**Hand-over after the customer visit: radiation survey vehicle**

The customer is an integrator who equips regional nuclear emergency teams. He needs an unmanned six-wheeled ground vehicle that maps gamma dose rate where nobody should walk. He orders one at a time, about 20 a year.

**Getting there**
- It passes a 1000 mm doorway and stands in a van space 1650 mm long and 1300 mm high.
- The van's ramp carries 225 kg.

**Driving**
- 1.4 m/s on the flat.
- Climbs and holds on a 20 degree slope, crosses a 100 mm kerb, and turns on the spot on asphalt.
- Runs 2 hours at an average of 600 W. His chargers are for 48 V.

**Measuring and seeing**
- The teams calibrate on sodium iodide crystals of 76 x 76 mm, so it carries one. The crystal's centre is at most 400 mm above the ground, and it survives knocks.
- The map needs position and heading by satellite.
- The operator sees by daylight and by heat from at least 900 mm up: all round without unwinding, and from 45 degrees below level to straight up. A full turn takes 8 s at most.
- People will grab whatever carries the cameras. Allow 300 N sideways at camera height.

**Site**
- Outdoors, hosed down after each run: IP65.
- A stop button halts all motion, but picture and readings stay on.
- A dead vehicle can be towed out backwards without being opened.
- He adds up to three aerials of his own with SMA plugs, and wants to reach the computer's plugs without taking the top off.

**Cost and making**

This is a premium product: reliability comes before price. We are a sheet-metal and machining shop. Twenty a year won't pay for moulds or dies, and one fitter builds each vehicle, so he shouldn't have to hold heavy units from inside the body.

---

## What the ramp, slope and asphalt ask of a wheel

I size at the ramp's limit of 225 kg, which is 368 N on each wheel.

- **Slope:** 225 x 9.81 x sin 20° = 755 N, plus about 5 % rolling drag = 860 N. On six wheels of 210 mm radius that is 30 N m each.
- **Turn on the spot:** four corner wheels scrub sideways at 450 mm from the middle. With friction of 0.8, 4 x 0.8 x 368 x 0.45 = 530 N m. Six wheels at 390 mm from the centre line supply it with 226 N each, or 48 N m.
- **Kerb:** for a moment two wheels carry everything, 1.1 kN each.

## Main choices

| Question | Chosen | Rejected, and why |
|---|---|---|
| Wheel drive | Gearmotor fixed in the hull, chain inside a swing arm | Gearmotor on the arm: 4 kg more swings at each wheel, and its cables flex. Rigid axles: wheels unload on rough ground |
| Hull | 2 mm steel skin welded to a tube frame | 3 mm aluminium halves the skin (8 against 16 kg/m²), but welding softens it where the wheels load the walls. The ramp allows steel |
| Detector | In its own housing ahead of the nose | Inside the hull: 2 mm of steel alone takes about 11 % at 662 keV, and drives and battery stand round it |
| Camera drive | Worm gear | Belt: needs a brake to hold the cameras |

The hull is 430 wide, with its floor 140 above the ground and its deck at 650. The battery lies between the middle and rear motors, the servo drives between the front and middle ones.

## Six drives that plug in from outside

A 400 W motor gives 1.27 N m at 3000 rpm. A 50:1 planetary reducer and a chain from 21 to 17 teeth make 40.5:1. At about 90 % efficiency that is 46 N m at the wheel, with 90 N m at peak. The speed is 74 rpm x 1.32 m = 1.63 m/s. The motor's spring brake holds 1.3 x 40.5 = 53 N m; the slope needs 26.

At peak the 08B chain pulls 90 / 0.0346 = 2.6 kN, against 3 kN for the reducer's output bearings. The supplier must confirm that figure at the chain's plane, 30 mm from the reducer's face.

The reducer sits inside a fixed pivot tube, and the arm rocks on two bearings round that tube. The fitter slides tube and gearmotor into the wall together and drives eight M5 screws from outside. At the kerb the wheel tips the collar with 1.1 kN x 175 mm = 193 N m, or about 1 kN on the worst screw. The screws go into a 6 mm backing plate whose leg leads the load to the floor.

The axle turns in two 6206 bearings 89 apart. A turn on the spot bends it most: 0.8 x 368 N x 210 mm + 368 N x 34 mm = 74 N m where the hub's keyway starts, or about 60 MPa on the 25 mm seat less its keyway. The keyway's notch about doubles that; quenched and tempered 42CrMo4 stands about 400 MPa in reversed bending.

## Suspension between tyres that nearly touch

Wheels of 420 at a pitch of 450 leave 30 mm between tyres. Each wheel therefore moves only 12 mm up and 5 down; neighbours at opposite ends still pass by 12. The honeycomb tyres must take the rest.

The spring carries 104 N x 168/79 = 221 N at the wheel. It gives about 32 N/mm there, so 4 kg more on a wheel sinks it by little over 1 mm.

Wheel thrust tries to swing the arm. Because the chain gears up, its pull cancels part of that: the lever is 300.6 - 210 x 21/17 = 41 mm, not 91. I estimate that the arm still reaches its droop stop at about 60 N m.

## A camera mast that people grab

The tilt axis is at 1040. A 300 N pull there puts 117 N m into the mast's foot, which is 6 MPa in a 75 x 3 square tube. The thin lid is the weak member, so a 6 mm doubler and ribs lead the load to its screws. In the head, the upper pan bearing takes 300 x 109/30.5 = 1.07 kN, against a static rating of about 2.3 kN. The spindle sees 34 N m at its shoulder, or 51 MPa.

Both axes use a small stepper, a one-start worm and a 48-tooth wheel. Pan runs at 60 degrees/s, a turn in 6 s. A lead angle of 4.8 degrees holds the head at rest while the worm's friction stays above tan 4.8° x cos 20° = 0.08; greased steel on bronze has about 0.1. Disc springs grip each wheel with 2.1 kN, so it slips at about 2 x 0.12 x 2100 x 0.012 = 6 N m before a knock reaches the teeth. A slip ring makes pan endless.

## Detector

The crystal is sodium iodide, 76 x 76, as the teams calibrate on. Its centre lies 315 above the ground. It rests in foam behind a 3 mm aluminium dome that costs about 6 % at 662 keV. A cage of 5 mm wire stands round it, with its lowest wire 209 above the ground, clear of the kerb.

## Pieces and processes at 20 a year

| Pieces | Material | Process, and what it asks |
|---|---|---|
| Skin, backing plates | S235 | Laser, fold, weld; blind clinch nuts for hatches and nose fittings |
| Frame | S235 tube, mostly 25 square | Sawn, mitred; vented for welding |
| Lids, hatches, inner plates | 5052-H32 | Laser, fold; open corners |
| Arms, covers, head housings | 6061-T6 | Milled from plate or block; the two seats that set a chain's centres are bored in one holding |
| Pivot tubes, probe | 6061-T6 | Turned |
| Sprockets; axles | C45; 42CrMo4 | Turned; teeth hardened, journals ground |
| Hubs | 7075-T6 | Turned, scalloped, broached |
| Worms; worm wheels | 42CrMo4; phosphor bronze | Turned; hobbed straight through, then run in |
| Cage | 304 | Laser-cut frame, bent rod, welded |
| Seals | Foam, EPDM | Laser-cut, flat |

Bought: wheels, motors, reducers, chains, shocks, battery, electronics, cameras, lidar, satellite antennas and crystal.

## Power, stop and leads

The battery holds 48 V x 40 Ah = 1.92 kWh. I stop charging at 95 % so that it can absorb braking.

The stop button cuts the contactor's coil, the brakes' feed and the head's motors. Cameras, detector and radio have a supply ahead of the contactor. A tail socket takes 24 V to free the brakes, and two eyes take the rope. On a slope the freed vehicle can roll onto whoever stands behind it. So the 24 V must come through a lead that goes with each vehicle, 10 m long, with a hold-to-run switch at its far end. Lead and switch aren't in the model yet and must be added before release. With them, whoever frees the brakes stands out of the vehicle's path, and letting go drops them.

The long leads run in saddles along both walls. Outside there are only two antenna leads and the detector's lead. Leads to the lids have a bow, so a lid lifts 250 before anything is unplugged.

## Building and reaching it

Weld and paint the hull; fit pivots, arms, axles and shocks from outside; lower in drives, panel, battery and shelf. Bolt the mast and the finished head to the front lid, then close both lids. Detector, cage and wheels come last.

Chain tension is set by screws on the arm's flanks. Two front hatches lie level with the computer's plugs, which stand 125 to 195 behind the right wall. A gloved hand closed on a plug takes about 150 x 115. An opening of 100 x 56, as in the rear hatches, would pass only a flat hand, so the front ones are 194 x 122. They reach 27 past the outermost plugs at each end and 88 above the sockets. The 302 of wall below them carries a front wheel's load at the kerb alone: 1.1 kN x 148 mm = 163 N m, or about 5 MPa. Both walls are cut alike. Changing a gearmotor means lifting a lid and the shelf or panel below it first, to unplug it.

## Check against the brief

| Target | Verdict |
|---|---|
| 1000 doorway | Met: 866 |
| 1650 x 1300 van space | Met: 1480 with the rear arms up; under 1160 at the worst tilt |
| 225 kg | To be tested: my sum by groups is 201 kg; weigh the first |
| 1.4 m/s | Met: 1.63 |
| 20 degree slope | Met by calculation: 30 of 46 N m to climb, 26 of 53 to hold |
| 100 mm kerb | Hull clears 128 with all arms up; climbing to be tested |
| Turn on asphalt | To be tested; 48 N m is just over the rating, so turns must be short |
| 2 h at 600 W, 48 V | Met: 1.82 kWh / 600 W = 3 h |
| Crystal at most 400 up | Met: 320 at full droop |
| Crystal survives knocks | To be tested |
| Position and heading | Two antennas 288 apart; accuracy to be tested |
| Camera height, view, turn | Met: a zoom and a thermal camera; lenses at least 960 up, with the arms up and looking 45 degrees down; endless pan; -45 to +90 degrees; 6 s |
| 300 N at the cameras | By calculation, mast 6 of about 65 MPa beside its welds, spindle 51 of 190 MPa, upper pan bearing 1.07 of 2.3 kN; lid and the rest of the head to be tested |
| IP65 | To be tested |
| Stop, towing | Provided, but towing needs 24 V brought to the tail, by a lead still to be added; to be tested |
| Three aerials | Met: three spare SMA sockets; he adds the leads behind them |
| Computer's plugs with the top on | To be tested: the right front hatch opens 194 x 122, and a gloved hand closed on a plug takes about 150 x 115 |
| No moulds or dies; no heavy units held from inside | Met: our own pieces need none; gearmotors go in from outside, battery and plates from above |
| Cost | Not costed |

Trade-offs, and what stays open:
- 17 mm of wheel travel is little.
- The hull shadows the crystal from behind, so readings depend on heading. A low one could send someone into a high dose, so the vehicle must drive each lane both ways, nose first each time, and the map must keep the higher reading. Nothing in the model does this yet. A run then covers half the ground; the customer must be asked whether that is enough, and the shadow measured with a source all round.
- On long descents a hot brake resistor slows the vehicle.
- The worm may creep under vibration, most of all after a stop, when its stepper has no current. Shake the head with its motors off before release; if it creeps, the worm needs a smaller lead angle or the stepper a brake.
- After a stop the head must find home again.

design.py (build123d, millimetres) builds the pieces and their assembly, and ends with product, the parts list, where each made piece names the folder of its shop programs. Its other words: bodies: what moves as one, the first standing still; joins: how the copies of a body hold; joints: a tree, each at 0 in the pose drawn; stops: copies that meet at the end of a range; loops: pins that close a linkage; couples: gears, screws, belts and cables; rolls: how it runs on the floor; springs: their two ends; cables: drawn only; order: each copy with the way it comes from, and how far; show: about six seconds of the product at work; along: threaded on before the wire is fixed; bends: pressed aside as the other moves; yearly: how many are made in a year; spec: the ratings, loads, sizes and flows of such a product; drives: what moves each axis; tolerances: datums, sizes and fits that matter, by piece. Part 1 of 6:

FILE: design.py
"""Six-wheeled radiation survey vehicle. X is forward, Y left, Z up; the origin lies on the ground under the middle axle."""

import math

from build123d import *


def sin(degrees):
    return math.sin(math.radians(degrees))


def cos(degrees):
    return math.cos(math.radians(degrees))


def tan(degrees):
    return math.tan(math.radians(degrees))


def ring(diameter, count, first=0):
    """Places on a pitch circle."""
    return [(diameter / 2 * cos(first + 360 * k / count), diameter / 2 * sin(first + 360 * k / count)) for k in range(count)]


def corners(dx, dy, x=0, y=0):
    """The four corners of a hole pattern dx by dy."""
    return [(x + a * dx / 2, y + b * dy / 2) for a in (-1, 1) for b in (-1, 1)]


# ---- Standard threads and heads
PITCH = {2: 0.4, 3: 0.5, 4: 0.7, 5: 0.8, 6: 1, 8: 1.25, 10: 1.5}
TAP_DRILL = {2: 1.6, 3: 2.5, 4: 3.3, 5: 4.2, 6: 5, 8: 6.8, 10: 8.5}
CLEAR = {2: 2.4, 3: 3.4, 4: 4.5, 5: 5.5, 6: 6.6, 8: 9, 10: 11}
CAP_HEAD = {2: 3.8, 3: 5.5, 4: 7, 5: 8.5, 6: 10, 8: 13, 10: 16}  # ISO 4762
BUTTON_HEAD = {3: 5.7, 4: 7.6, 5: 9.5, 6: 10.5}  # ISO 7380
SUNK_HEAD = 2.24  # ISO 10642, times the thread
LOCK_NUT = {5: (8, 4.7, 6.2), 6: (10, 5.2, 7), 10: (16, 8.4, 11.4)}  # flats, height of the thread, height in all
CLINCH, CLINCH_SHANK = {5: (6.4, 8.7, 3.8, 7.4, 11, 7.5), 6: (8.7, 11, 5, 8.7, 14, 9)}, 1.4  # shank, flange and its height, barrel and its height, thread
DRILL_POINT = 140
LEAD_IN, PRESS, EDGE_BREAK = 0.5, 0.02, 0.3
RING_LEAD_ANGLE = 20  # ISO 3601-2, at the mouth of a bore that squeezes an O-ring
RIVET_NUT_D, RIVET_NUT_HEAD, OPEN_NUT, CLOSED_NUT = 7, 1.5, (11, 11), (17, 13)  # under the head: length, end of the thread
RIVET_NUT_GRIP = 3.5  # the thread starts behind wall and bulb
SMA_D, GLAND_D, CONTROL_D, PANEL_PLAY = 6.35, 12, 22, 0.4  # 1/4-36 UNS, M12 x 1.5, 22 mm panel controls
SIDES = (-1, 1)  # right, left

# ---- Hull
SKIN, SKIN_BEND = 2, 2
HALF, NOSE_X, TAIL_X, CORNER = 215, 648, -575, 45
FLOOR_Z, KNEE_Z, RIM_Z, DECK_Z = 140, 552, 628, 650
TAIL_SLOPE = 36
DECK_TAIL_X = TAIL_X + (RIM_Z - KNEE_Z) * tan(TAIL_SLOPE)
LID_LIP, LID_PROUD, LID_SPLIT_X, LID_GAP = 20, 3, 28, 1  # the lips clear the welded frame by 3 and its seam by 2
LID_SCREW_X = (-469, -39, 97, 555)
TUBE, TUBE_WALL, TUBE_R = 25, 1.5, 3  # frame
RAIL_INSET = SKIN + 0.2 + TUBE / 2
RAIL_Y, RAIL_NOSE_X = HALF - RAIL_INSET, NOSE_X - RAIL_INSET
RAIL_CORNER = CORNER - RAIL_INSET * (2 - math.sqrt(2))
RAIL_TAIL_X = DECK_TAIL_X + SKIN * cos(TAIL_SLOPE)
GASKET_T, GASKET_W, GASKET_GAP, GASKET_LOBE, LIMITER_D = 8, 10, 5, 20, 10
SEAM_RAIL, GUTTER = 40, 12  # between the two lids' gaskets, a gutter leads what enters the seam off to both sides
RAIL_Z = DECK_Z - SKIN - GASKET_GAP - TUBE / 2
SIDE_RAIL_L, NOSE_RAIL_L = RAIL_NOSE_X - RAIL_CORNER - RAIL_TAIL_X, 2 * (RAIL_Y - RAIL_CORNER)
CORNER_RAIL_L, CROSS_RAIL_L = RAIL_CORNER * math.sqrt(2), 2 * RAIL_Y - TUBE
MITRE, VENT_D = 22.5, 4
BACKING_T, BACKING_HALF, BACKING_FOOT = 6, 64, 20
MEMBER_HOLE_Y, CROSS_MEMBER_Z, FLOOR_MEMBER_Z = 148, 380, FLOOR_Z + SKIN + TUBE / 2
CROSS_MEMBER_L, FLOOR_MEMBER_L = 2 * (HALF - SKIN - BACKING_T), 2 * (HALF - SKIN)
HATCH_AT, HATCH, HATCH_OPENING = (-133, 470), (142, 96), (100, 56)
HATCH_SCREWS = [(x, z) for x in (-62, 0, 62) for z in (-39, 39)]
FRONT_HATCH_AT, FRONT_HATCH, FRONT_HATCH_OPENING = (399, 503), (236, 162), (194, 122)  # passes a gloved hand closed on one of the computer's plugs
FRONT_HATCH_SCREWS = [(x, z) for x in (-109, -36, 36, 109) for z in (-72, 0, 72) if z or abs(x) > 36]
FLAT_SEAL_T, SEALED = 1, 0.8  # every flat rubber seal, free and squeezed
SLOPE_MID = 48  # the controls on the tail
STOP_Y, START_Y, ISOLATOR, CHARGE, RELEASE, HULL_VENT = 0, 90, (-40, 496), (80, 496), (-130, 496), (160, 496)
ISOLATOR_BODY, ISOLATOR_DEPTH, ISOLATOR_D, ISOLATOR_SCREWS, ISOLATOR_THREAD = (68, 68, 6), 36, 52, corners(54, 54), 9
TERMINALS, TERMINAL_L, LUG_PALM, LUG_REACH, LUG_L = [(-18, 0), (18, 0)], 18, (18, 2.5), 20, 24  # its M10 studs and their cable lugs
TOW_EYE_Z, TOW_EYE_R, TOW_EYE_REACH, TOW_HOLE_D = 352, 22, 22, 22
NOSE_SOCKET, RATING_PLATE, RATING_PLATE_T = (-150, 588), (-146, 558), 0.5

# ---- Running gear; a name that ends in _W is a distance from the centre plane
TYRE_D, TYRE_WIDTH, AXLE_PITCH, TRACK = 420, 86, 450, 780
AXLES_X, AXLE_Z = (AXLE_PITCH, 0, -AXLE_PITCH), TYRE_D / 2
CHAIN_PITCH, CHAIN_LINKS, ROLLER_D, SEAT_R, TOOTH_T = 12.7, 38, 8.5, 4.35, 7.2  # ISO 606 08B-1
# The chain gears up, so that its pull works against the wheel's thrust: that then turns the arm on a lever of 41 instead of 91
DRIVE_TEETH, WHEEL_TEETH, DRIVE_SPROCKET_D, WHEEL_SPROCKET_D, WEB_HOLES, WEB_HOLE_D = 21, 17, 90, 74, ring(52, 7, 180), 14
ARM_L, ARM_ANGLE, ARM_R, ARM_WALL = 120.1, 49, 59, 8  # 0.3 under the chain's centres, so that a new chain can be closed
PIVOT_DX, PIVOT_Z = ARM_L * cos(ARM_ANGLE), AXLE_Z + ARM_L * sin(ARM_ANGLE)
BUMP, DROOP = 8, 4  # 12 up and 5 down at the wheel; a tyre at one end then passes its neighbour at the other by 12
COLLAR_D, COLLAR_T, COLLAR_PCD, COLLAR_SINK_D, COLLAR_SEAT, PILOT_D, PILOT_PLAY = 120, 11, 100, 9, 8, 86, 0.5
INNER_PIVOT, OUTER_PIVOT, AXLE_BEARING = (85, 110, 13), (80, 100, 10), (30, 62, 16)  # 61817, 61816, 6206: bore, outside, width
PIVOT_RING, PIVOT_GAP, END_PLAY = (112, 3.5), 3.1, 0.1  # a greased O-ring between collar and arm keeps the grit from both bearings
PIVOT_SHOULDER_D, BARREL_D, BARREL_LIP_D, BARREL_LIP_T = 90, 104, 95, 3
ARM_W, ROOM_W, COVER_W, CHAIN_W = 229, 289, 320, 306
ARM_T, ROOM_DEPTH = COVER_W - ARM_W, COVER_W - ROOM_W
INNER_PIVOT_W, OUTER_PIVOT_W = ARM_W + 1, ROOM_W - OUTER_PIVOT[2]
RETAINER_W, RETAINER_D, RETAINER_T = ROOM_W + END_PLAY, 86, 3
CHAIN_PLATE, SHOE, SHOE_CROWN, SHOE_SOCKET, SHOE_SCREW = 11, (36, 27), 2.5, (8.2, 3.5), (8, 35)  # a slipper on each strand; 15 of travel takes up 1.5 % of wear
SHOE_T, TENSION_NUT, NIPPLE_X = 6.5, (13, 6), 88
REDUCER_W, REDUCER_D, REDUCER_L, REDUCER_PILOT, REDUCER_PCD, REDUCER_SHAFT, REDUCER_SHAFT_L, RATIO = 276, 80, 110, 60, 70, 20, 37, 50
MOTOR_W, MOTOR_SQUARE, MOTOR_L, MOTOR_PILOT, MOTOR_PCD, MOTOR_SHAFT = REDUCER_W - REDUCER_L, 60, 146, 50, 70, 14
CLAMP_X, CLAMP_Z, CLAMP_SEAT = 11, 12 - REDUCER_L, 3  # the screw of the reducer's clamping hub
MOTOR_PLUGS, MOTOR_PLUG_R = (60, 128), 42  # power and brake; encoder
BEARING_BORE, BEARING_D, BEARING_T = AXLE_BEARING
INNER_BEARING_W, OUTER_BEARING_W, BEARING_PLAY = 233, 322, 0.2
SEAL_D, SEAL_T, SEAL_BORE, SLEEVE_LAND_D = 52, 7, 35, BEARING_BORE - 0.05  # the bearing passes over the wear sleeve's land without touching it
HUB_BARREL_D, HUB_SEAL, SEAL_FACE = 42, (5, 7), (56, 45, 0.5)  # a V-ring on the hub runs on a stainless shim in the cover and flings the mud off
COVER_T, COVER_BOSS_D, COVER_BOSS_T, COVER_BORE, COVER_POCKET = 6, 76, 28, 37, (86, 3)
SEAL_W = OUTER_BEARING_W + BEARING_T + 1
SCREW_R = ARM_R - ARM_WALL / 2
COVER_SCREWS = [(x + way * SCREW_R * cos(a), SCREW_R * sin(a)) for x, way in ((0, -1), (ARM_L, 1)) for a in (-35, 35)] + corners(ARM_L - 40, 2 * SCREW_R, ARM_L / 2)
COVER_DOWELS, COVER_JACKS = [(-SCREW_R, 0), (ARM_L + SCREW_R, 0)], [(ARM_L / 2, side * SCREW_R) for side in SIDES]
DOWEL_D, DOWEL_SLIP_D, DOWEL_L, DOWEL_IN, COVER_THREAD = 4, 4.05, 12, 7, 12
DRIVE_SPROCKET_W, DRIVE_SPROCKET_L, WHEEL_SPROCKET_W, WHEEL_SPROCKET_BORE = 281, 32.5, 294, 32
WHEEL_SPROCKET_L = OUTER_BEARING_W - WHEEL_SPROCKET_W
DRIVE_KEY, AXLE_KEY, HUB_KEY = (6, 6, 28, 3.5), (10, 8, 22, 5), (8, 7, 50, 4)  # DIN 6885 A: width, height, length, depth in the shaft
HUB_W, HUB_L, HUB_BORE, WHEEL_W, HUB_FLANGE_T = 350, 67, 25, 395, 10
WHEEL_PILOT, STUD_PCD, DISC_T, HUB_LOBE, HUB_SCALLOP = 56, 100, 3, 22, (150, 84)
AXLE_L = HUB_W + HUB_L - 1 - INNER_BEARING_W
AXLE_KEY_Z, HUB_KEY_Z, AXLE_THREAD = WHEEL_SPROCKET_W + WHEEL_SPROCKET_L / 2 - INNER_BEARING_W, HUB_W + 31 - INNER_BEARING_W, 22
SPROCKET_WASHER, HUB_WASHER = (28, 5, 6), (31, 7, 10)  # diameter, thickness, screw
WHEEL_TEETH_ON = (-10, -6, -12, 0, 3, 7)
CELLS, CELL_R, TREAD_PITCHES, DIMPLES, DIMPLE_R = 24, 172, 40, 8, 108
SHOCK_TOP, SHOCK_FOOT = (-92, 358), (-86, 203)  # X from the axle, Z
EAR_R, EAR_T, EAR_BLEND, EYE_WIDTH, EYE_BORE, SHOCK_BOLT, SHOCK_WASHER_T = 14, 16, 12, 40, 15, 10, 2
SHOCK_W = ARM_W + EAR_T + EYE_WIDTH / 2
EAR = (ARM_L - SHOCK_FOOT[0] * cos(ARM_ANGLE) - (SHOCK_FOOT[1] - AXLE_Z) * sin(ARM_ANGLE), -SHOCK_FOOT[0] * sin(ARM_ANGLE) + (SHOCK_FOOT[1] - AXLE_Z) * cos(ARM_ANGLE))
BRACKET, BRACKET_T, BRACKET_BOSS_D, BRACKET_SCREWS = (56, 52), 16, 24, corners(40, 36)
BRACKET_H, BRACKET_THREAD = ARM_W + EAR_T - HALF, 16
SPRING_TOP, SPRING_FOOT, PISTON, PISTON_T, ROD_D, ROD_GUIDE = 26, 24, 89, 8, 10, 9
BUMP_BUFFER, REBOUND_BUFFER, REBOUND_RECESS = (22, 22), (15, 7), (16, 4.5)  # diameter and length
TAIL_MEMBER_X = -480
CROSS_MEMBERS_X = (*(x + PIVOT_DX for x in AXLES_X), TAIL_MEMBER_X)


def shock_length(lift):
    """From eye to eye, with the arm lifted by that many degrees."""
    a = ARM_ANGLE - lift
    x, z = PIVOT_DX - EAR[0] * cos(a) - EAR[1] * sin(a), PIVOT_Z - EAR[0] * sin(a) + EAR[1] * cos(a)
    return math.hypot(x - SHOCK_TOP[0], z - SHOCK_TOP[1])


SHOCK_L = shock_length(0)
CYLINDER_TOP, CYLINDER_END = shock_length(BUMP) - PISTON, shock_length(-DROOP) - PISTON + PISTON_T


def stepped(steps, z, edge=LEAD_IN):
    """The outside of a shaft as (radius, z), from (diameter, end) steps that start at z; every outer corner is chamfered."""
    points = []
    for k, (d, end) in enumerate(steps):
        rises = k == 0 or d - steps[k - 1][0] > 2 * edge
        falls = k == len(steps) - 1 or d - steps[k + 1][0] > 2 * edge
        points += [(d / 2 - edge, z), (d / 2, z + edge)] if rises else [(d / 2, z)]
        points += [(d / 2, end - edge), (d / 2 - edge, end)] if falls else [(d / 2, end)]
        z = end
    return points


def bored(steps, z, edge=LEAD_IN):
    """The inside of a sleeve, likewise."""
    return [(-r, h) for r, h in stepped([(-d, end) for d, end in steps], z, edge)]


PILOT_L, NOSE_Z, TUBE_END = SKIN + BACKING_T, REDUCER_W - HALF, RETAINER_W - HALF
SPIGOT_Z, KEEPER_Z = ARM_W - HALF - 0.5, COLLAR_T / 2
PIVOT_OUT = stepped([(PILOT_D - PILOT_PLAY, 0), (COLLAR_D, ARM_W - PIVOT_GAP - HALF), (PIVOT_RING[0], SPIGOT_Z), (PIVOT_SHOULDER_D, INNER_PIVOT_W - HALF),
                     (INNER_PIVOT[0] - 0.02, OUTER_PIVOT_W - HALF - 0.5), (OUTER_PIVOT[0] - 0.02, TUBE_END)], -PILOT_L)
PIVOT_IN = bored([(REDUCER_D + 0.4, NOSE_Z), (REDUCER_PILOT, TUBE_END)], -PILOT_L)
COLLAR_GROOVE = (116.6, 111.4, 1.5)  # outside the screws, for a 2 mm O-ring: outer and inner diameter, depth
DRIVE_TEETH_Z, WHEEL_TEETH_Z = CHAIN_W - DRIVE_SPROCKET_W - TOOTH_T / 2, CHAIN_W - WHEEL_SPROCKET_W - TOOTH_T / 2
DRIVE_SPROCKET_OUT = stepped([(36, DRIVE_TEETH_Z), (DRIVE_SPROCKET_D, DRIVE_TEETH_Z + TOOTH_T), (36, DRIVE_SPROCKET_L)], 0, 1)
DRIVE_SPROCKET_IN = bored([(REDUCER_SHAFT, DRIVE_SPROCKET_L)], 0)
WHEEL_SPROCKET_OUT = stepped([(48, WHEEL_TEETH_Z), (WHEEL_SPROCKET_D, WHEEL_TEETH_Z + TOOTH_T), (48, WHEEL_SPROCKET_L)], 0, 1)
WHEEL_SPROCKET_IN = bored([(WHEEL_SPROCKET_BORE, WHEEL_SPROCKET_L)], 0)
AXLE_STEPS = [(BEARING_BORE + 0.01, BEARING_T), (37, WHEEL_SPROCKET_W - INNER_BEARING_W), (WHEEL_SPROCKET_BORE - 0.04, OUTER_BEARING_W - INNER_BEARING_W - 0.5),
              (BEARING_BORE + 0.01, OUTER_BEARING_W + BEARING_T - INNER_BEARING_W), (SLEEVE_LAND_D, HUB_W - INNER_BEARING_W), (HUB_BORE - 0.03, AXLE_L)]
AXLE_OUT, AXLE_HOLLOWS = stepped(AXLE_STEPS, 0), [(22, 54), (16, 100)]  # diameter and depth
WEAR_SLEEVE_W = OUTER_BEARING_W + BEARING_T
WEAR_SLEEVE_L, WEAR_SLEEVE_EDGES = HUB_W - WEAR_SLEEVE_W - 0.2, (0.8, 0.3)
HUB_OUT = stepped([(HUB_BARREL_D, WHEEL_W - HUB_W - HUB_FLANGE_T), (STUD_PCD + HUB_LOBE, WHEEL_W - HUB_W), (WHEEL_PILOT - 0.1, WHEEL_W - HUB_W + 8), (48, HUB_L)], 0, 1)
HUB_IN = bored([(HUB_BORE, HUB_L)], 0)
SLEEVE_OUT, SLEEVE_BORE = stepped([(EYE_BORE - 0.05, EYE_WIDTH)], 0, 0.3), 10.2

# ---- Inside the hull
PLATE_T, TRAY_T = 4, 3
LOW_Z, HIGH_Z = FLOOR_MEMBER_Z + TUBE / 2 + RIVET_NUT_HEAD, CROSS_MEMBER_Z + TUBE / 2 + RIVET_NUT_HEAD
BATTERY, BATTERY_X, FLOOR_MEMBER_PITCH, DRIVES_X, DRIVE_BAY, CHOPPER_X = (316, 240, 200), -160, 220, 304, 364, -516
FLOOR_MEMBERS_X = [x + way * pitch / 2 for x, pitch in ((BATTERY_X, FLOOR_MEMBER_PITCH), (DRIVES_X, DRIVE_BAY)) for way in SIDES]
BATTERY_SOCKETS, BATTERY_SOCKET_H = {"plus": (-50, -35), "minus": (-50, 35), "charge": (30, 35), "data": (30, -35)}, 16
HANDLE_X, HANDLE, HANDLE_BAR = 141, (130, 48), 10
PLATE_WIDTH, TRAY_LIP, STRAP_WIDTH, PAD, PAD_T, PAD_GAP, PAD_Y = 324, 30, 30, (20, 50), 6, 4, 70
BATTERY_Z, TRAY_WINDOW = LOW_Z + TRAY_T, (180, 210)
TRAY_HALF, STRAP_HALF, STRAP_H = BATTERY[0] / 2 + PAD_GAP, BATTERY[1] / 2 + PAD_GAP, BATTERY[2] + PAD_GAP
# Drives and chopper lie at opposite ends of the hull, each on a plate that is bedded on the floor with thermal compound and spreads their heat into it
SPREADER_T, DRIVE_SPREADER, CHOPPER_SPREADER = 6, (324, 234), (280, 90)
DRIVE_STUDS, CHOPPER_STUDS = [(x, side * 108) for x in (-130, 0, 130) for side in SIDES], corners(160, 64)
FLOOR_STUD_L, FLOOR_STUD_HOLE, FLOOR_WASHER = 16, 7.5, (15, 5.3, 1)
SPREADER_Z = FLOOR_Z + SKIN + SPREADER_T
PANEL_X, PANEL_L, PANEL_Z = (TAIL_MEMBER_X + CROSS_MEMBERS_X[2]) / 2, 160, HIGH_Z + PLATE_T
MOUNT_H, MOUNT_STUD, SHELF_X, SHELF_L = 15, 12, (CROSS_MEMBERS_X[0] + CROSS_MEMBERS_X[1]) / 2, 480
SHELF_Z = HIGH_Z + MOUNT_H + PLATE_T
SHELF_WINDOWS = {(150, 90): [(95, -70)], (80, 90): [(-130, -75)], (96, 46): [(-140, 100), (120, 100)]}
UNIT_FOOT = 3
# Boxed units: the size of the box, its fixing holes, and its places on its plate
UNITS = {
    "drive": ((100, 170, 45), corners(70, 186), [(110, 0), (0, 0), (-110, 0)]),
    "chopper": ((180, 40, 30), [(-98, 0), (98, 0)], [(0, 0)]),
    "24 V": ((110, 54, 32), [(-63, 0), (63, 0)], [(0, -108)]),
    "12 V": ((110, 54, 32), [(-63, 0), (63, 0)], [(130, 30)]),
    "live": ((90, 50, 30), [(-53, 0), (53, 0)], [(0, 108)]),
    "branches": ((70, 44, 26), [(-43, 0), (43, 0)], [(-20, 30)]),
    "fuse": ((90, 30, 30), [(-53, 0), (53, 0)], [(0, -56)]),
    "contactor": ((50, 50, 56), [(-33, 0), (33, 0)], [(-30, 0)]),
    "resistor": ((34, 16, 15), [(-24, 0), (24, 0)], [(46, 16)]),
    "relay": ((34, 28, 26), [(-24, 0), (24, 0)], [(46, -18)]),
    "block": ((130, 38, 30), [(-72, 0), (72, 0)], [(0, 54)]),
    "computer": ((170, 130, 55), corners(186, 100), [(95, -70)]),
    "switch": ((110, 70, 28), [(-63, 0), (63, 0)], [(120, 100)]),
    "radio": ((110, 70, 26), [(-63, 0), (63, 0)], [(-140, 100)]),
    "gnss": ((70, 60, 22), [(-43, 0), (43, 0)], [(-10, 100)]),
    "receiver": ((44, 30, 15), [(-29, 0), (29, 0)], [(-140, 25)]),
}
ON_DRIVE_PLATE, ON_CHOPPER_PLATE, ON_PANEL = ["drive"], ["chopper"], ["24 V", "live", "fuse", "contactor", "resistor", "relay", "block"]
ON_SHELF = ["computer", "switch", "radio", "gnss", "receiver", "12 V", "branches"]
SOCKET_H = 8
# Wire saddles on both walls hold three bundles, one lead above the other: the height of a bundle's middle, the room for it, and the saddles' places
LANE_Y, LANE_WIDTH, LOOP_T, LOOP_WIDTH = 199, 11, 1.5, 10
BUNDLES = {"main": (545, 46, (-310, -175, -40, 95)), "aerial": (591, 18, (-40, 95)), "floor": (197, 18, (-300, -150, -10))}
BOARD_T, CONTROLLER, CONTROLLER_AT, CONTROLLER_HOLES, STANDOFF_H = 1.6, (110, 80), (-130, -75), corners(100, 70), 8
CONTROLLER_PLUGS = {"supply": (-34, -30), "stop": (-16, -30), "contactor": (1, -30), "start": (15, -30), "battery": (30, -30), "precharge": (48, -15), "bus": (48, 12),
                    "drives": (-30, 30), "head": (-10, 30), "computer": (8, 30), "receiver": (28, 30), "chopper": (-8, 18)}


def unit_screws(kinds):
    """The fixing holes of those units on their plate."""
    return [(x + u, y + v) for kind in kinds for x, y in UNITS[kind][2] for u, v in UNITS[kind][1]]


# ---- Deck fittings
WHIP_X, WHIP_Y, WHIP_H = -466, 150, 185
GNSS_X, GNSS_Y, GNSS_D, GNSS_H, GNSS_PLUG_Y = -318, 144, 140, 62, 32
GLAND_X, GLAND_Y = -306, 69
SPARE_SOCKETS = [(-445, -105), (-451, 24), (-484, 0)]
FOOT_D, FOOT_H, POST_D, POST_H, POST_THREAD, GNSS_THREAD, GNSS_PITCH, GNSS_STUD = 78, 12, 19, 96, 20, 15.875, 25.4 / 11, 16  # 5/8-11 UNC
FOOT_OUT = [(FOOT_D / 2 - LEAD_IN, 0), (FOOT_D / 2, LEAD_IN), (FOOT_D / 2, FOOT_H - 4), (FOOT_D / 2 - 4, FOOT_H)]
POST_RELIEF = (12.6, POST_H, POST_H + 4)  # root, from, to
POST_OUT = stepped([(POST_D, POST_H), (GNSS_THREAD, POST_H + GNSS_STUD)], 0, 1)
FOOT_IN = [(CLEAR[8] / 2, 0), (CLEAR[8] / 2, FOOT_H)]
LIDAR_PLATE_X, LIDAR_PLATE, LIDAR_PLATE_T, LIDAR_DX, LIDAR_BASE = 608, 68, 8, 5, 56
LIDAR_SCREWS, LIDAR_PLATE_SCREWS, LIDAR_POSTS = corners(46, 46, LIDAR_DX), [(-6, -25), (-6, 25)], [(-28, -19), (-28, 19)]
LIDAR_LEAD_D, LIDAR_POST_D, LIDAR_POST_WALL, LIDAR_POST_H, LIDAR_SINK, LIDAR_SINK_D = 12, 7, 1.8, 50, 3.2, 6
LIDAR_CAP_DX, LIDAR_CAP_D, LIDAR_CAP_T, LIDAR_CAP_THREAD = -4, 78, 10, 6
LIDAR_CAP_OUT = [(LIDAR_CAP_D / 2 - LEAD_IN, 0), (LIDAR_CAP_D / 2, LEAD_IN), (LIDAR_CAP_D / 2, LIDAR_CAP_T - 2), (LIDAR_CAP_D / 2 - 3, LIDAR_CAP_T)]

# ---- Mast
MAST_X, MAST, MAST_WALL, MAST_R, MAST_L, MAST_PLATE_T = 128, 75, 3, 6, 272, 6
MAST_FOOT, MAST_FOOT_SCREWS, MAST_WAY_D = (116, 150), corners(94, 124), 40
HEAD_FLANGE, HEAD_FLANGE_R, HEAD_SCREWS, MAST_TOP_HOLE = 122, 14, corners(100, 100), 63
DOUBLER, LID_RIB_T, LID_RIB_H, LID_RIB_TOE, SEAM_RIBS_X = (120, 356), 4, 35, 15, (-477, -2, 54, 582)
SIDE_RIB_X, SIDE_RIB_L = SEAM_RIBS_X[2], SEAM_RIBS_X[3] + LID_RIB_T - SEAM_RIBS_X[2]

# ---- Pan-tilt head
BASE_Z = DECK_Z + MAST_L + 2 * MAST_PLATE_T
BASE_FLANGE_T, BASE_D, BASE_H = 6, 120, 19
BASE_BOSS_D, BASE_BOSS_L, BASE_FLOOR, WELL_PLAY = 62, 19, 8, 1  # it reaches down into the mast
NUT_TRAP, NUT_TRAP_DEPTH, NUT_TRAP_R = (24, 8.3), 3, 76  # sunk, the nuts and screws stay under the pods' swing
BODY_Z, BODY_TOP_Z, BODY_L, BODY_HALF, BODY_R = 961, 1082, 124, 46, 6
HEAD_FLOOR_T, HOOD_T, CHEEK_T, CHEEK_EDGE = 8, 2, 9, 1.5
HEAD_FLOOR_Z, TILT_Z = BODY_Z + HEAD_FLOOR_T, 1040
TILT_UP, TILT_DOWN = 90, 45
NECK_D, NECK_L, NECK_LIP_D = 60, 14, 28
HOUSING_D, HOUSING_L, BEARING_CAP_T, BEARING_CAP_SCREWS = 50, 34, 3, ring(40, 3)
SHAFT_D, SHAFT_BEARING_D, SHAFT_BEARING_T, SHOULDER_D, SPACER_T = 20, 32, 7, 23.5, 23.5  # 6804
WAVE_SPRING, WAVES, WAVE_FREE, WAVE_FITTED = (31.5, 26.5, 0.5), 4, 2.5, 2  # 135 N between the pan bearings' outer rings, once their play is out
FOLLOW_GAP = 0.5  # the lower outer ring stands clear of the cap, so that the spring's force goes through the balls
INNER_SPACER, OUTER_SPACER = (SHOULDER_D, SHAFT_D + 0.1), (SHAFT_BEARING_D - 0.2, NECK_LIP_D)
NECK_Z, NECK_BORE_L = BODY_Z - HOUSING_L, FOLLOW_GAP + 2 * SHAFT_BEARING_T + SPACER_T
PAN_BEARING_Z = NECK_Z + FOLLOW_GAP
WORM_MODULE, WORM_TEETH, WORM_D, WORM_FACE, WORM_H, WORM_BACKLASH = 0.8, 48, 9.6, 8, 23, 0.06
WORM_LEAD, WORM_ANGLE = math.pi * WORM_MODULE, math.degrees(math.atan(WORM_MODULE / WORM_D))
WORM_CENTRES, WHEEL_Z, WHEEL_TOP = (WORM_MODULE * WORM_TEETH + WORM_D) / 2, WORM_H - WORM_FACE / 2, WORM_H + WORM_FACE / 2
WORM_TIP_D, WORM_ROOT_D = WORM_D + 2 * WORM_MODULE, WORM_D - 2.5 * WORM_MODULE
WORM_BEARING_D, WORM_BEARING_T, WORM_BEARING_X = 19, 6, -26  # 626
WORM_END, WORM_END_THREAD = WORM_BEARING_X + 0.2, 9
WORM_HALF, WORM_THREAD, WORM_RELIEF, WORM_RELIEF_D, WORM_HUB, WORM_SET_Z, WORM_BORE_L = 20, (-9, 6), 4, WORM_ROOT_D - 0.2, 13, 14, 20
WORM_CHAMFER = (WORM_TIP_D - WORM_RELIEF_D) / 2  # both ends of the thread fall to below its root at 45 degrees
WORM_OUT = stepped([(6 + PRESS / 4, WORM_BEARING_X + WORM_BEARING_T), (9, WORM_THREAD[0]), (WORM_TIP_D, WORM_THREAD[1] + WORM_RELIEF), (WORM_HUB, WORM_HALF)], WORM_END, 0.3)
# Each worm wheel is gripped by two disc springs in series, 2.1 kN: it slips at about 6 N m, before a knock can hurt its teeth
DISC_SPRING, DISC_FITTED, CLIP, CLIP_T = (40, 20.4, 1.5), 2, (19, 24.2), 1.2  # DIN 2093 B 40, 2.65 high when free; DIN 471 20 x 1.2
CLUTCH_D, CLUTCH_L, WHEEL_SET_Z, FLAT_DEPTH, FLAT_L = 28, WHEEL_Z - 2 * DISC_FITTED - CLIP_T, 9, 0.8, 8
CLUTCH_OUT, CLUTCH_IN = stepped([(CLUTCH_D, CLUTCH_L)], 0, 0.3), bored([(SHAFT_D, CLUTCH_L)], 0, 0.2)
UPPER_SPACER_T = HEAD_FLOOR_Z + CLIP_T - NECK_Z - NECK_BORE_L
WORM_WHEEL_D = WORM_MODULE * (WORM_TEETH + 2)
WORM_WHEEL_IN = bored([(SHAFT_D, WORM_FACE)], 0, 0.2)
STEPPER, STEPPER_L, STEPPER_PILOT, STEPPER_HOLES, STEPPER_SHAFT, STEPPER_X = 42, 34, 22, corners(31, 31), 5, 25  # NEMA 17
STEPPER_SHAFT_L, STEPPER_FLAT_L = 24, 15  # the stock shaft, from the motor's face
CARRIER_T, CARRIER_FOOT, CARRIER_WAIST, CARRIER_SCREWS, CARRIER_DOWELS = 4, 4.5, 9, [(-7, 15), (7, 15)], [(-14.5, 15), (14.5, 15)]
LUG_T, LUG_HALF, LUG_TOP, LUG_LIP_D, THRUST_CAP_T, THRUST_SCREWS = 8, 12, 17, 15, 3, [(0, -13), (0, 13)]
LUG_X = WORM_BEARING_X + WORM_BEARING_T
LUG_END = LUG_X - LUG_T
SPINDLE_FLANGE, SPINDLE_SCREWS, SPINDLE_PILOT, SPINDLE_BORE = (48, 5), ring(37, 4, 45), 24, 12.6
SPINDLE_Z = BASE_Z - BASE_BOSS_L
SPINDLE_NUT_Z, SPINDLE_L, SLIP_RING_L = HEAD_FLOOR_Z + WHEEL_TOP - SPINDLE_Z, 89, 27
SPINDLE_RELIEF = (18.4, SPINDLE_NUT_Z - 2.5, SPINDLE_NUT_Z - 0.5)
SPINDLE_FLAT_Z = HEAD_FLOOR_Z + WHEEL_SET_Z - SPINDLE_Z
SPINDLE_OUT = stepped([(SPINDLE_FLANGE[0], 0), (SPINDLE_PILOT - 0.03, PAN_BEARING_Z - SPINDLE_Z), (SHAFT_D - 0.01, SPINDLE_L)], -SPINDLE_FLANGE[1])
SPINDLE_IN = bored([(SPINDLE_BORE, SPINDLE_L)], -SPINDLE_FLANGE[1])
CHEEK_SCREW_X, CHEEK_DOWEL_X, HOOD_SCREW_Y, HOOD_HOLE, TIE, TIE_Z, SIDE_THREAD, HOOD_THREAD = 44, 30, 26, 3.8, 12, 1072, 9, 7
FLOOR_HALF_L = BODY_L / 2 - HOOD_T - SEALED
TIE_X, HEAD_VENT, DOWEL_OUT = FLOOR_HALF_L - TIE / 2, (-45, 0), DOWEL_L - DOWEL_IN
CHEEK_RELIEF, CHEEK_BORE = 0.5, SHAFT_D + 1
REBATE, HOOD_PLAY, TAPE, TAPE_GAP = 5, 0.5, (4, 2), 1.4  # the hood laps over the cheeks on foam tape
HOME_R, HOME_SCREW, STOP_R, STOP_PLAY = 23, 5, 21, 2
HEAD_BOARD, HEAD_BOARD_HOLES = (116, 68), corners(2 * TIE_X, 32)
HEAD_PLUGS = {"slip ring": (-40, 6), "supply": (-29, 13), "zoom": (-40, -20), "thermal": (-28, -10), "pan home": (-28, 26), "tilt home": (-40, 27), "pan": (36, -24), "tilt": (36, 23)}
POD_GAP, POD_BRACKET, POD_BRACKET_T, POD_SCREWS = 3, (140, 62), 12, corners(96, 40)
V_RING_RECESS, BRACKET_SET_Z = (30, 3), 7
POD_BRACKET_Y = BODY_HALF + CHEEK_T + POD_GAP
POD, POD_R, POD_WALL, POD_INNER_WALL, POD_L, POD_PORTS, POD_PORT_THREAD = (82, 94), 6, 3, 6, 156, corners(70, 82), 10
POD_Y, POD_FRONT_T, POD_BACK_T, POD_WAY_D = POD_BRACKET_Y + POD_BRACKET_T + POD[0] / 2, 8, 3, 14
POD_END = POD_L / 2 + SEALED
POD_PORT_WALL, POD_ROOM_R = 4, 8.5
TILT_HALF, TILT_BORE, TILT_WAY_Y, TILT_WAY_D, TILT_FLANGE_T = POD_BRACKET_Y + POD_BRACKET_T, 13, 14, 12, 3
TILT_FLANGE_Z = WHEEL_TOP - BODY_HALF
TILT_SHAFT_OUT = stepped([(SHAFT_D - 0.01, TILT_FLANGE_Z), (CLUTCH_D, TILT_FLANGE_Z + TILT_FLANGE_T), (SHOULDER_D, BODY_HALF - 0.1), (SHAFT_D - 0.01, TILT_HALF)], -TILT_HALF)
TILT_GROOVE = (CLIP[0], -BODY_HALF - 0.1, CLIP_T - BODY_HALF)
TILT_SHAFT_IN = bored([(TILT_BORE, TILT_HALF)], -TILT_HALF)
TILT_FLATS, CLUTCH_FLAT = [side * (POD_BRACKET_Y + BRACKET_SET_Z) for side in SIDES], WHEEL_SET_Z - BODY_HALF
SHIELD_L, SHIELD_T, SHIELD_GAP, SHIELD_DROP, SHIELD_SCREWS = 196, 1.5, 6, 38, corners(120, 40)
POD_VENT_Z, POD_VENT_D, CAMERA_SCREWS = 11, 5, [(-20, 0), (20, 0)]
WINDOW_D, WINDOW_T, WINDOW_PLAY, APERTURE_D = 42, 2, 1, 34
THERMAL_Z, ZOOM_Z, THERMAL_PORT_Z = 12, -9, -34
LAMPS, LAMP_D, LIGHT_SENSOR, SENSOR_D = [(-12, 33), (18, 33)], 14, (3, 33), 5
WIPER_AT, WIPER_PARK, WIPER_SWEEP, WIPER_L, WIPER_T, WIPER_GAP, SERVO_SCREWS = (-27, 28), 10, 55, 58, 1.5, 4.5, (9, -19)
WIPER_SEAL, WIPER_LIP, WIPER_PRESS = (7.5, 1.4), 0.6, 0.3  # the seat of a 1 mm O-ring; the blade's lip, and how far it is folded over: 0.7 N
WIPER_SEAL_LEAD = 1  # the cone ahead of that seat
WIPER_SEAL_IN = [(WIPER_SEAL[0] / 2 + WIPER_SEAL_LEAD * tan(RING_LEAD_ANGLE), 0), (WIPER_SEAL[0] / 2, WIPER_SEAL_LEAD), (WIPER_SEAL[0] / 2, WIPER_SEAL_LEAD + WIPER_SEAL[1])]
SERVO_BODY, SERVO_EARS, SERVO_TOP, SERVO_TOWER, SERVO_POST, SPLINE = (12, 22.6, 22.5), (32.4, 9, 2.5), 4, 8, 25, (4.8, 3.5)  # heights from its ears
COUPLER, COUPLER_Z, COUPLER_SOCKET, COUPLER_WEB, COUPLER_SET_Z = (10, 14), SERVO_TOWER + 0.5 - SERVO_POST, SPLINE[1] - 0.5, 1.5, 10.5
WIPER_BORE, WIPER_COLLAR, WIPER_TAIL, WIPER_FOOT, WIPER_FLAT, WIPER_FLATS, WIPER_THREAD = 6, (9, -2, -0.2), 4, -9.5, (1.5, 6), 3.6, 6
WIPER_SEAT = POD_FRONT_T + WIPER_GAP
WIPER_END = WIPER_SEAT + WIPER_T - 0.2
WIPER_GLAND_D = WIPER_SEAL[0] - 0.3  # a step on the spindle fills the cone, so that the O-ring stays in its seat
WIPER_JOURNAL, WIPER_NECK = WIPER_BORE - 0.05, 5  # the O-ring clears the neck with its flats, and rides up a cone onto the journal
WIPER_CONE = [(WIPER_JOURNAL / 2, POD_FRONT_T), (WIPER_NECK / 2, POD_FRONT_T + (WIPER_JOURNAL - WIPER_NECK) / 2 / tan(RING_LEAD_ANGLE))]
WIPER_STEPS = [(WIPER_TAIL - 0.03, WIPER_COLLAR[1]), (WIPER_COLLAR[0], WIPER_COLLAR[2]), (WIPER_GLAND_D, WIPER_SEAL_LEAD), (WIPER_JOURNAL, POD_FRONT_T)]
WIPER_OUT = [*stepped(WIPER_STEPS, WIPER_FOOT, EDGE_BREAK)[:-2], *WIPER_CONE, *stepped([(WIPER_NECK, WIPER_END)], POD_FRONT_T, EDGE_BREAK)[-2:]]
THERMAL_CORE, ZOOM_CORE, SINK = 40, (38, 50), (56, 30)
CAMERA_BACKS, JUNCTION, JUNCTION_Z = (-26, -30), (30, 24, 6), 4
THERMAL_SINK_H, ZOOM_SINK_H = POD[1] / 2 - POD_WALL + THERMAL_Z - THERMAL_CORE / 2, POD[1] / 2 - POD_WALL + ZOOM_Z - ZOOM_CORE[1] / 2

# ---- Probe and cage
PROBE_X, PROBE_Z, PROBE_D, PROBE_TOP_D, PROBE_BORE = 720, 238, 102, 120, 96
DOME_H, DOME_SPIGOT, DOME_LAP_D, DOME_LEDGE, PROBE_NECK, PROBE_FLARE, PROBE_H, PROBE_CAP_T = 64, 12, 99, 30, 232, 256, 272, 4
PROBE_RINGS, RING_WIDTH, RING_ROOT = (184, 194), 3, PROBE_D - 1.6  # two grooves under the upper band, and a third at the dome's seam
PROBE_BODY_L, FLARE_OUT = PROBE_H - DOME_H, (PROBE_TOP_D - PROBE_D) / 2
FLARE_R = ((PROBE_FLARE - PROBE_NECK) ** 2 + FLARE_OUT**2) / (2 * FLARE_OUT)
PROBE_OUT = [(PROBE_D / 2 - LEAD_IN, 0), (PROBE_D / 2, LEAD_IN), (PROBE_D / 2, PROBE_NECK - DOME_H), (PROBE_TOP_D / 2, PROBE_FLARE - DOME_H), (PROBE_TOP_D / 2, PROBE_BODY_L - LEAD_IN), (PROBE_TOP_D / 2 - LEAD_IN, PROBE_BODY_L)]
PROBE_SEAL_LEAD = 1.5  # the cone for the cap's O-ring
PROBE_IN = [*bored([(DOME_LAP_D, DOME_SPIGOT + 0.2), (PROBE_BORE, PROBE_BODY_L)], 0, 0.4)[:-2],
            (PROBE_BORE / 2, PROBE_BODY_L - PROBE_SEAL_LEAD), (PROBE_BORE / 2 + PROBE_SEAL_LEAD * tan(RING_LEAD_ANGLE), PROBE_BODY_L)]
DOME_OUT = [(PROBE_D / 2, PROBE_D / 2), (PROBE_D / 2, DOME_H - RING_WIDTH), (RING_ROOT / 2, DOME_H - RING_WIDTH), (RING_ROOT / 2, DOME_H), *stepped([(PROBE_D, DOME_H), (DOME_LAP_D - 0.1, DOME_H + DOME_SPIGOT)], 0, 0.4)[-3:]]
# The dome is an even 3 mm shell under the crystal; only a narrow ledge round its edge carries the pad
DOME_FLAT, DOME_WINDOW = [(r, PROBE_D / 2 - math.sqrt((PROBE_BORE / 2) ** 2 - r**2)) for r in (10, 36)]
DOME_IN = [DOME_FLAT, DOME_WINDOW, (DOME_WINDOW[0], DOME_LEDGE), (math.sqrt((PROBE_BORE / 2) ** 2 - (PROBE_D / 2 - DOME_LEDGE) ** 2), DOME_LEDGE), (PROBE_BORE / 2, PROBE_D / 2),
           *bored([(PROBE_BORE, DOME_H + DOME_SPIGOT)], 0, 0.4)[-2:]]
PROBE_CAP_SPIGOT, PROBE_SCREWS, PROBE_THREAD = 6, ring(108, 4, 45), 7
PROBE_CAP_OUT = stepped([(PROBE_BORE - 0.1, 0), (PROBE_TOP_D - 2, PROBE_CAP_T)], -PROBE_CAP_SPIGOT)
PROBE_CAP_GROOVE = (PROBE_BORE - 3, -4.6, -1.8)  # for a 2 mm O-ring: root, from, to
FOAM_T, FOAM_SQUEEZE, CRYSTAL_D, CRYSTAL_H, PMT_D, PMT_H, ANALYSER_D, ANALYSER_H = 8, 2, 82, 82, 58, 96, 62, 46
CRYSTAL_Z, FOAM_PAD_D = DOME_LEDGE + FOAM_T - FOAM_SQUEEZE, 86
CRYSTAL_COLLARS, TUBE_COLLARS = (18, 68), (CRYSTAL_H + 16, CRYSTAL_H + 66)  # above the crystal's foot
ANALYSER_TOP, JACK, JACK_DOWN = CRYSTAL_Z + CRYSTAL_H + PMT_H + ANALYSER_H, (12, 8, 14), 16  # an RJ45 jack in its side
JACK_PLUG, PAD_TURN = (14, 22, 12), 30
PLUG_L, BOOT_L, LEAD_D, BEND_RADII = 26, 20, 5, 4
PROBE_LEAD = [(720, -150, 588), (718, -150, 540), (686, -120, 540), (692, -102, 574), (702, -62, 591), (PROBE_X, 0, 598)]  # its corners, from the nose to the probe
LEAD_SLEEVE_D, LEAD_SLEEVE_CLEAR = 10, 25
BAND_Z, BAND_WIDTH, BAND_T, BAND_GAP = (321, 455), 24, 1.5, 1.5
SADDLE_HALF, SADDLE_FOOT_T, SADDLE_SCREW_Y, HORN_X, HORN_Y, BAND_SCREW_Y, BAND_THREAD = 85, 8, 78, 50, 69, 62, 12
CAGE_Z, CAGE_FRAME, CAGE_BAR, CAGE_T, CAGE_LUG_R = 387, (208, 304), 17, 3, 12
CAGE_SCREWS = [(y, z) for y in (-114, 114) for z in (-142, 0, 142)]
WIRE_D, HOOP_R, HOOP_LEG, HOOPS, HOOP_PITCH, HOOP_TOP_Z = 5, 94, 55, 5, 57, 529
HOOP_X, RIB_DX, CAGE_FOOT_Z = NOSE_X + CAGE_T + HOOP_LEG, 27, 217
RIB_R = math.sqrt((HOOP_R - WIRE_D) ** 2 - RIB_DX**2)
RIB_LEG = HOOP_TOP_Z + WIRE_D / 2 - CAGE_FOOT_Z - RIB_R
KEEL_R, KEEL_RISE = HOOP_R + WIRE_D - RIB_DX, 25
KEEL_LEG = HOOP_TOP_Z + WIRE_D / 2 - CAGE_FOOT_Z + WIRE_D - KEEL_R
KEEL_KINK, KEEL_STUB = 12, 8
KEEL_TAIL = (HOOP_LEG + RIB_DX - (KEEL_R + KEEL_KINK) * sin(KEEL_RISE) - KEEL_STUB) / cos(KEEL_RISE)


# ======== Sketches and features that many pieces share
def polygon(points, plane=Plane.XY, rounds=()):
    """A closed outline; rounds lists (corner, radius)."""
    area = sum(a[0] * b[1] - a[1] * b[0] for a, b in zip(points, [*points[1:], points[0]]))
    with BuildSketch(plane) as sketch:
        Polygon(*(points if area > 0 else points[::-1]), align=None)
        for corner, radius in rounds:
            fillet(sketch.vertices().sort_by_distance((*corner, 0))[0], radius)
    return sketch.sketch


def half_section(outside, inside=None):
    """What a turned piece is revolved from."""
    return polygon([*outside, *(inside or [(0, outside[0][1]), (0, outside[-1][1])])[::-1]], Plane.XZ)


def rectangle(length, width, radius=0, plane=Plane.XY, spots=((0, 0),)):
    with BuildSketch(plane) as sketch:
        with Locations(*spots):
            RectangleRounded(length, width, radius) if radius else Rectangle(length, width)
    return sketch.sketch


def circles(d, plane=Plane.XY, spots=((0, 0),), bore=0):
    with BuildSketch(plane) as sketch:
        with Locations(*spots):
            Circle(d / 2)
            if bore:
                Circle(bore / 2, mode=Mode.SUBTRACT)
    return sketch.sketch


def slot(length, width, plane=Plane.XY, spot=(0, 0), angle=0):
    with BuildSketch(plane) as sketch:
        with Locations(spot):
            SlotOverall(length, width, rotation=angle)
    return sketch.sketch


def hexagon(flats, plane=Plane.XY):
    with BuildSketch(plane) as sketch:
        RegularPolygon(flats / 2, 6, major_radius=False)
    return sketch.sketch


def strip(line, t, radius, plane=Plane.XY):
    """The section of a bent sheet that lies to the left of a line, with that inner radius at each corner."""
    ways = [(Vector(b) - Vector(a)).normalized() for a, b in zip(line, line[1:])]
    lefts = [Vector(-w.Y, w.X) for w in ways]
    other, rounds = [], []
    for k, point in enumerate(line):
        a, b = lefts[max(k - 1, 0)], lefts[min(k, len(lefts) - 1)]
        other.append(tuple(Vector(point) + (a + b) * (t / (1 + a.dot(b))))[:2])
        if 0 < k < len(line) - 1:
            turns_left = a.cross(b).Z > 0
            rounds += [(point, radius + t * turns_left), (other[k], radius + t * (not turns_left))]
    return polygon([*line, *other[::-1]], plane, rounds)


def level(z):
    return Plane.XY.offset(z)


def under(z):
    """A face that looks down, with the X of the piece and its Y reversed."""
    return Plane((0, 0, z), (1, 0, 0), (0, 0, -1))


def facing_x(x, way=1):
    return Plane((x, 0, 0), (0, way, 0), (way, 0, 0))


def facing_y(y, way=1):
    return Plane((0, y, 0), (-way, 0, 0), (0, way, 0))


def holes(face, spots, d, depth):
    extrude(circles(d, face, spots), -depth, mode=Mode.SUBTRACT)


def shaped_holes(face, spots, outline):
    """Holes of that half section, (radius, depth) from the face down."""
    tool = Solid.revolve(half_section([(r, -depth) for r, depth in outline]).face(), 360, Axis.Z)
    add([face.location * Pos(*spot) * tool for spot in spots], mode=Mode.SUBTRACT)


def drilled_depth(d, thread):
    return thread + 3 * PITCH[d]

def tapped(face, spots, d, thread):
    """Blind threads, drilled three pitches deeper."""
    core, depth = TAP_DRILL[d] / 2, drilled_depth(d, thread)
    shaped_holes(face, spots, [(d / 2, 0), (d / 2, thread), (core, thread), (core, depth), (0.01, depth + core / tan(DRILL_POINT / 2))])


def countersunk(face, spots, d, depth):
    head, hole = SUNK_HEAD * d / 2, CLEAR[d] / 2
    shaped_holes(face, spots, [(head, 0), (hole, head - hole), (hole, depth)])


def seat(face, spot, d, depth):
    """A bore with its lead-in."""
    shaped_holes(face, [spot], [(d / 2 + LEAD_IN, 0), (d / 2, LEAD_IN), (d / 2, depth)])


def groove(root, start, end):
    extrude(circles(root + 20, level(start), bore=root), end - start, mode=Mode.SUBTRACT)


def keyseat(key, shaft_d, z):
    """A keyway in a shaft along Z, on its +X side."""
    width, _, length, depth = key
    extrude(slot(length, width, facing_x(shaft_d / 2 - depth), (0, z), 90), depth, mode=Mode.SUBTRACT)


def keyway_top(key, bore):
    return bore / 2 + key[1] - key[3] + 0.3


def keyway(key, bore, length):
    top = keyway_top(key, bore)
    extrude(rectangle(top, key[0], spots=[(top / 2, 0)]), length, mode=Mode.SUBTRACT)


def flat(z, facing=facing_x):
    """The flat for a set screw on a head shaft, on its +X or +Y side."""
    extrude(rectangle(SHAFT_D, FLAT_L, 0, facing(SHAFT_D / 2 - FLAT_DEPTH), [(0, z)]), FLAT_DEPTH, mode=Mode.SUBTRACT)


def turned(outside, inside=None):
    with BuildPart() as part:
        revolve(half_section(outside, inside), Axis.Z)
    return part.part


def washer(d, bore, t):
    with BuildPart() as part:
        extrude(circles(d, bore=bore), t)
    return part.part


def tube(length, mitres=(0, 0), through=(), width=TUBE):
    """Frame tube along X from its start, mitred in plan and drilled from above."""
    with BuildPart() as part:
        extrude(rectangle(width, TUBE, TUBE_R, facing_x(-TUBE)), length + 2 * TUBE)
        extrude(rectangle(width - 2 * TUBE_WALL, TUBE - 2 * TUBE_WALL, TUBE_R - TUBE_WALL, facing_x(-TUBE)), length + 2 * TUBE, mode=Mode.SUBTRACT)
        a, b = (TUBE * tan(m) for m in mitres)
        extrude(polygon([(-a, -TUBE), (length - b, -TUBE), (length + b, TUBE), (a, TUBE)]), TUBE, both=True, mode=Mode.INTERSECT)
        if through:
            holes(level(TUBE / 2), [(x, 0) for x in through], RIVET_NUT_D, TUBE)
    return part.part


# ======== Standard parts
def socket(d, top, depth):
    extrude(hexagon(d, level(top)), -depth, mode=Mode.SUBTRACT)


def shank(d, length):
    tip = min(0.12 * d, 0.6)
    return [(d / 2 - tip, -length), (d / 2, tip - length)]


def cap_screw(d, length):
    with BuildPart() as part:
        revolve(half_section([*shank(d, length), (d / 2, 0), (CAP_HEAD[d] / 2, 0), (CAP_HEAD[d] / 2, 0.9 * d), (CAP_HEAD[d] / 2 - 0.1 * d, d)]), Axis.Z)
        socket(0.8 * d, d, 0.55 * d)
    return part.part


def button_screw(d, length):
    r = BUTTON_HEAD[d] / 2
    with BuildPart() as part:
        revolve(half_section([*shank(d, length), (d / 2, 0), (r, 0), (r, 0.08 * d), (0.9 * r, 0.22 * d), (0.42 * r, 0.55 * d)]), Axis.Z)
        socket(0.6 * d, 0.55 * d, 0.35 * d)
    return part.part


def sunk_screw(d, length):
    with BuildPart() as part:
        revolve(half_section([*shank(d, length), (d / 2, (1 - SUNK_HEAD) * d / 2), (SUNK_HEAD * d / 2, 0)]), Axis.Z)
        socket(0.6 * d, 0, 0.4 * d)
    return part.part


def set_screw(d, length):
    with BuildPart() as part:
        revolve(half_section([*shank(d, length), (d / 2, 0)]), Axis.Z)
        socket(d / 2, 0, 0.39 * length)
    return part.part


def nut(d, flats, height):
    with BuildPart() as part:
        extrude(hexagon(flats), height)
        corner = flats / 2 / cos(30) + 0.01
        revolve(half_section([(flats / 2 + 0.01, 0), (corner, 0.12 * height), (corner, 0.88 * height), (flats / 2 + 0.01, height)]), Axis.Z, mode=Mode.INTERSECT)
        holes(level(height), [(0, 0)], d, height)
    return part.part


def lock_nut(d):
    """ISO 7040, with its nylon ring on top."""
    flats, height, top = LOCK_NUT[d]
    with BuildPart() as part:
        add(nut(d, flats, height))
        revolve(half_section([(0.47 * flats, height), (0.4 * flats, top)], [(d / 2, height), (d / 2, top)]), Axis.Z)
    return part.part


def clinch_nut(d):
    """Closed at its end, so that no water follows the screw in."""
    neck, body, flange, barrel, length, thread = CLINCH[d]
    with BuildPart() as part:
        revolve(half_section([(neck / 2, -CLINCH_SHANK), (neck / 2, 0), (body / 2, 0), (body / 2, flange), (barrel / 2, flange), (barrel / 2, length)]), Axis.Z)
        holes(under(-CLINCH_SHANK), [(0, 0)], d, CLINCH_SHANK + thread)
    return part.part


def rivet_nut(length, thread):
    """Open if its thread runs to its end; drawn without the bulb that setting raises"""
    with BuildPart() as part:
        revolve(half_section([(RIVET_NUT_D / 2, -length), (RIVET_NUT_D / 2, 0), (5, 0), (5, RIVET_NUT_HEAD)]), Axis.Z)
        holes(level(RIVET_NUT_HEAD), [(0, 0)], 5, RIVET_NUT_HEAD + thread)
        holes(level(RIVET_NUT_HEAD), [(0, 0)], CLEAR[5], RIVET_NUT_HEAD + RIVET_NUT_GRIP)
    return part.part


def weld_stud(d, length):
    """ISO 13918 PT, standing on the sheet."""
    return turned([(0.65 * d, 0), (0.65 * d, 0.8), (d / 2, 0.8), *[(r, -z) for r, z in shank(d, length)[::-1]]])


def standoff(d, flats, height):
    """Male below and female above."""
    with BuildPart() as part:
        extrude(hexagon(flats), height)
        extrude(circles(d), -2 * d)
        holes(level(height), [(0, 0)], d, 6)
    return part.part


def dowel():
    """m6, for a hole reamed H7."""
    return turned(stepped([(DOWEL_D + 0.01, DOWEL_L)], 0, 0.4))


def o_ring(bore, cord):
    with BuildPart() as part:
        Torus((bore + cord) / 2, cord / 2)
    return part.part


def parallel_key(key):
    width, height, length, _ = key
    with BuildPart() as part:
        extrude(slot(length, width, facing_x(0), angle=90), height)
    return part.part
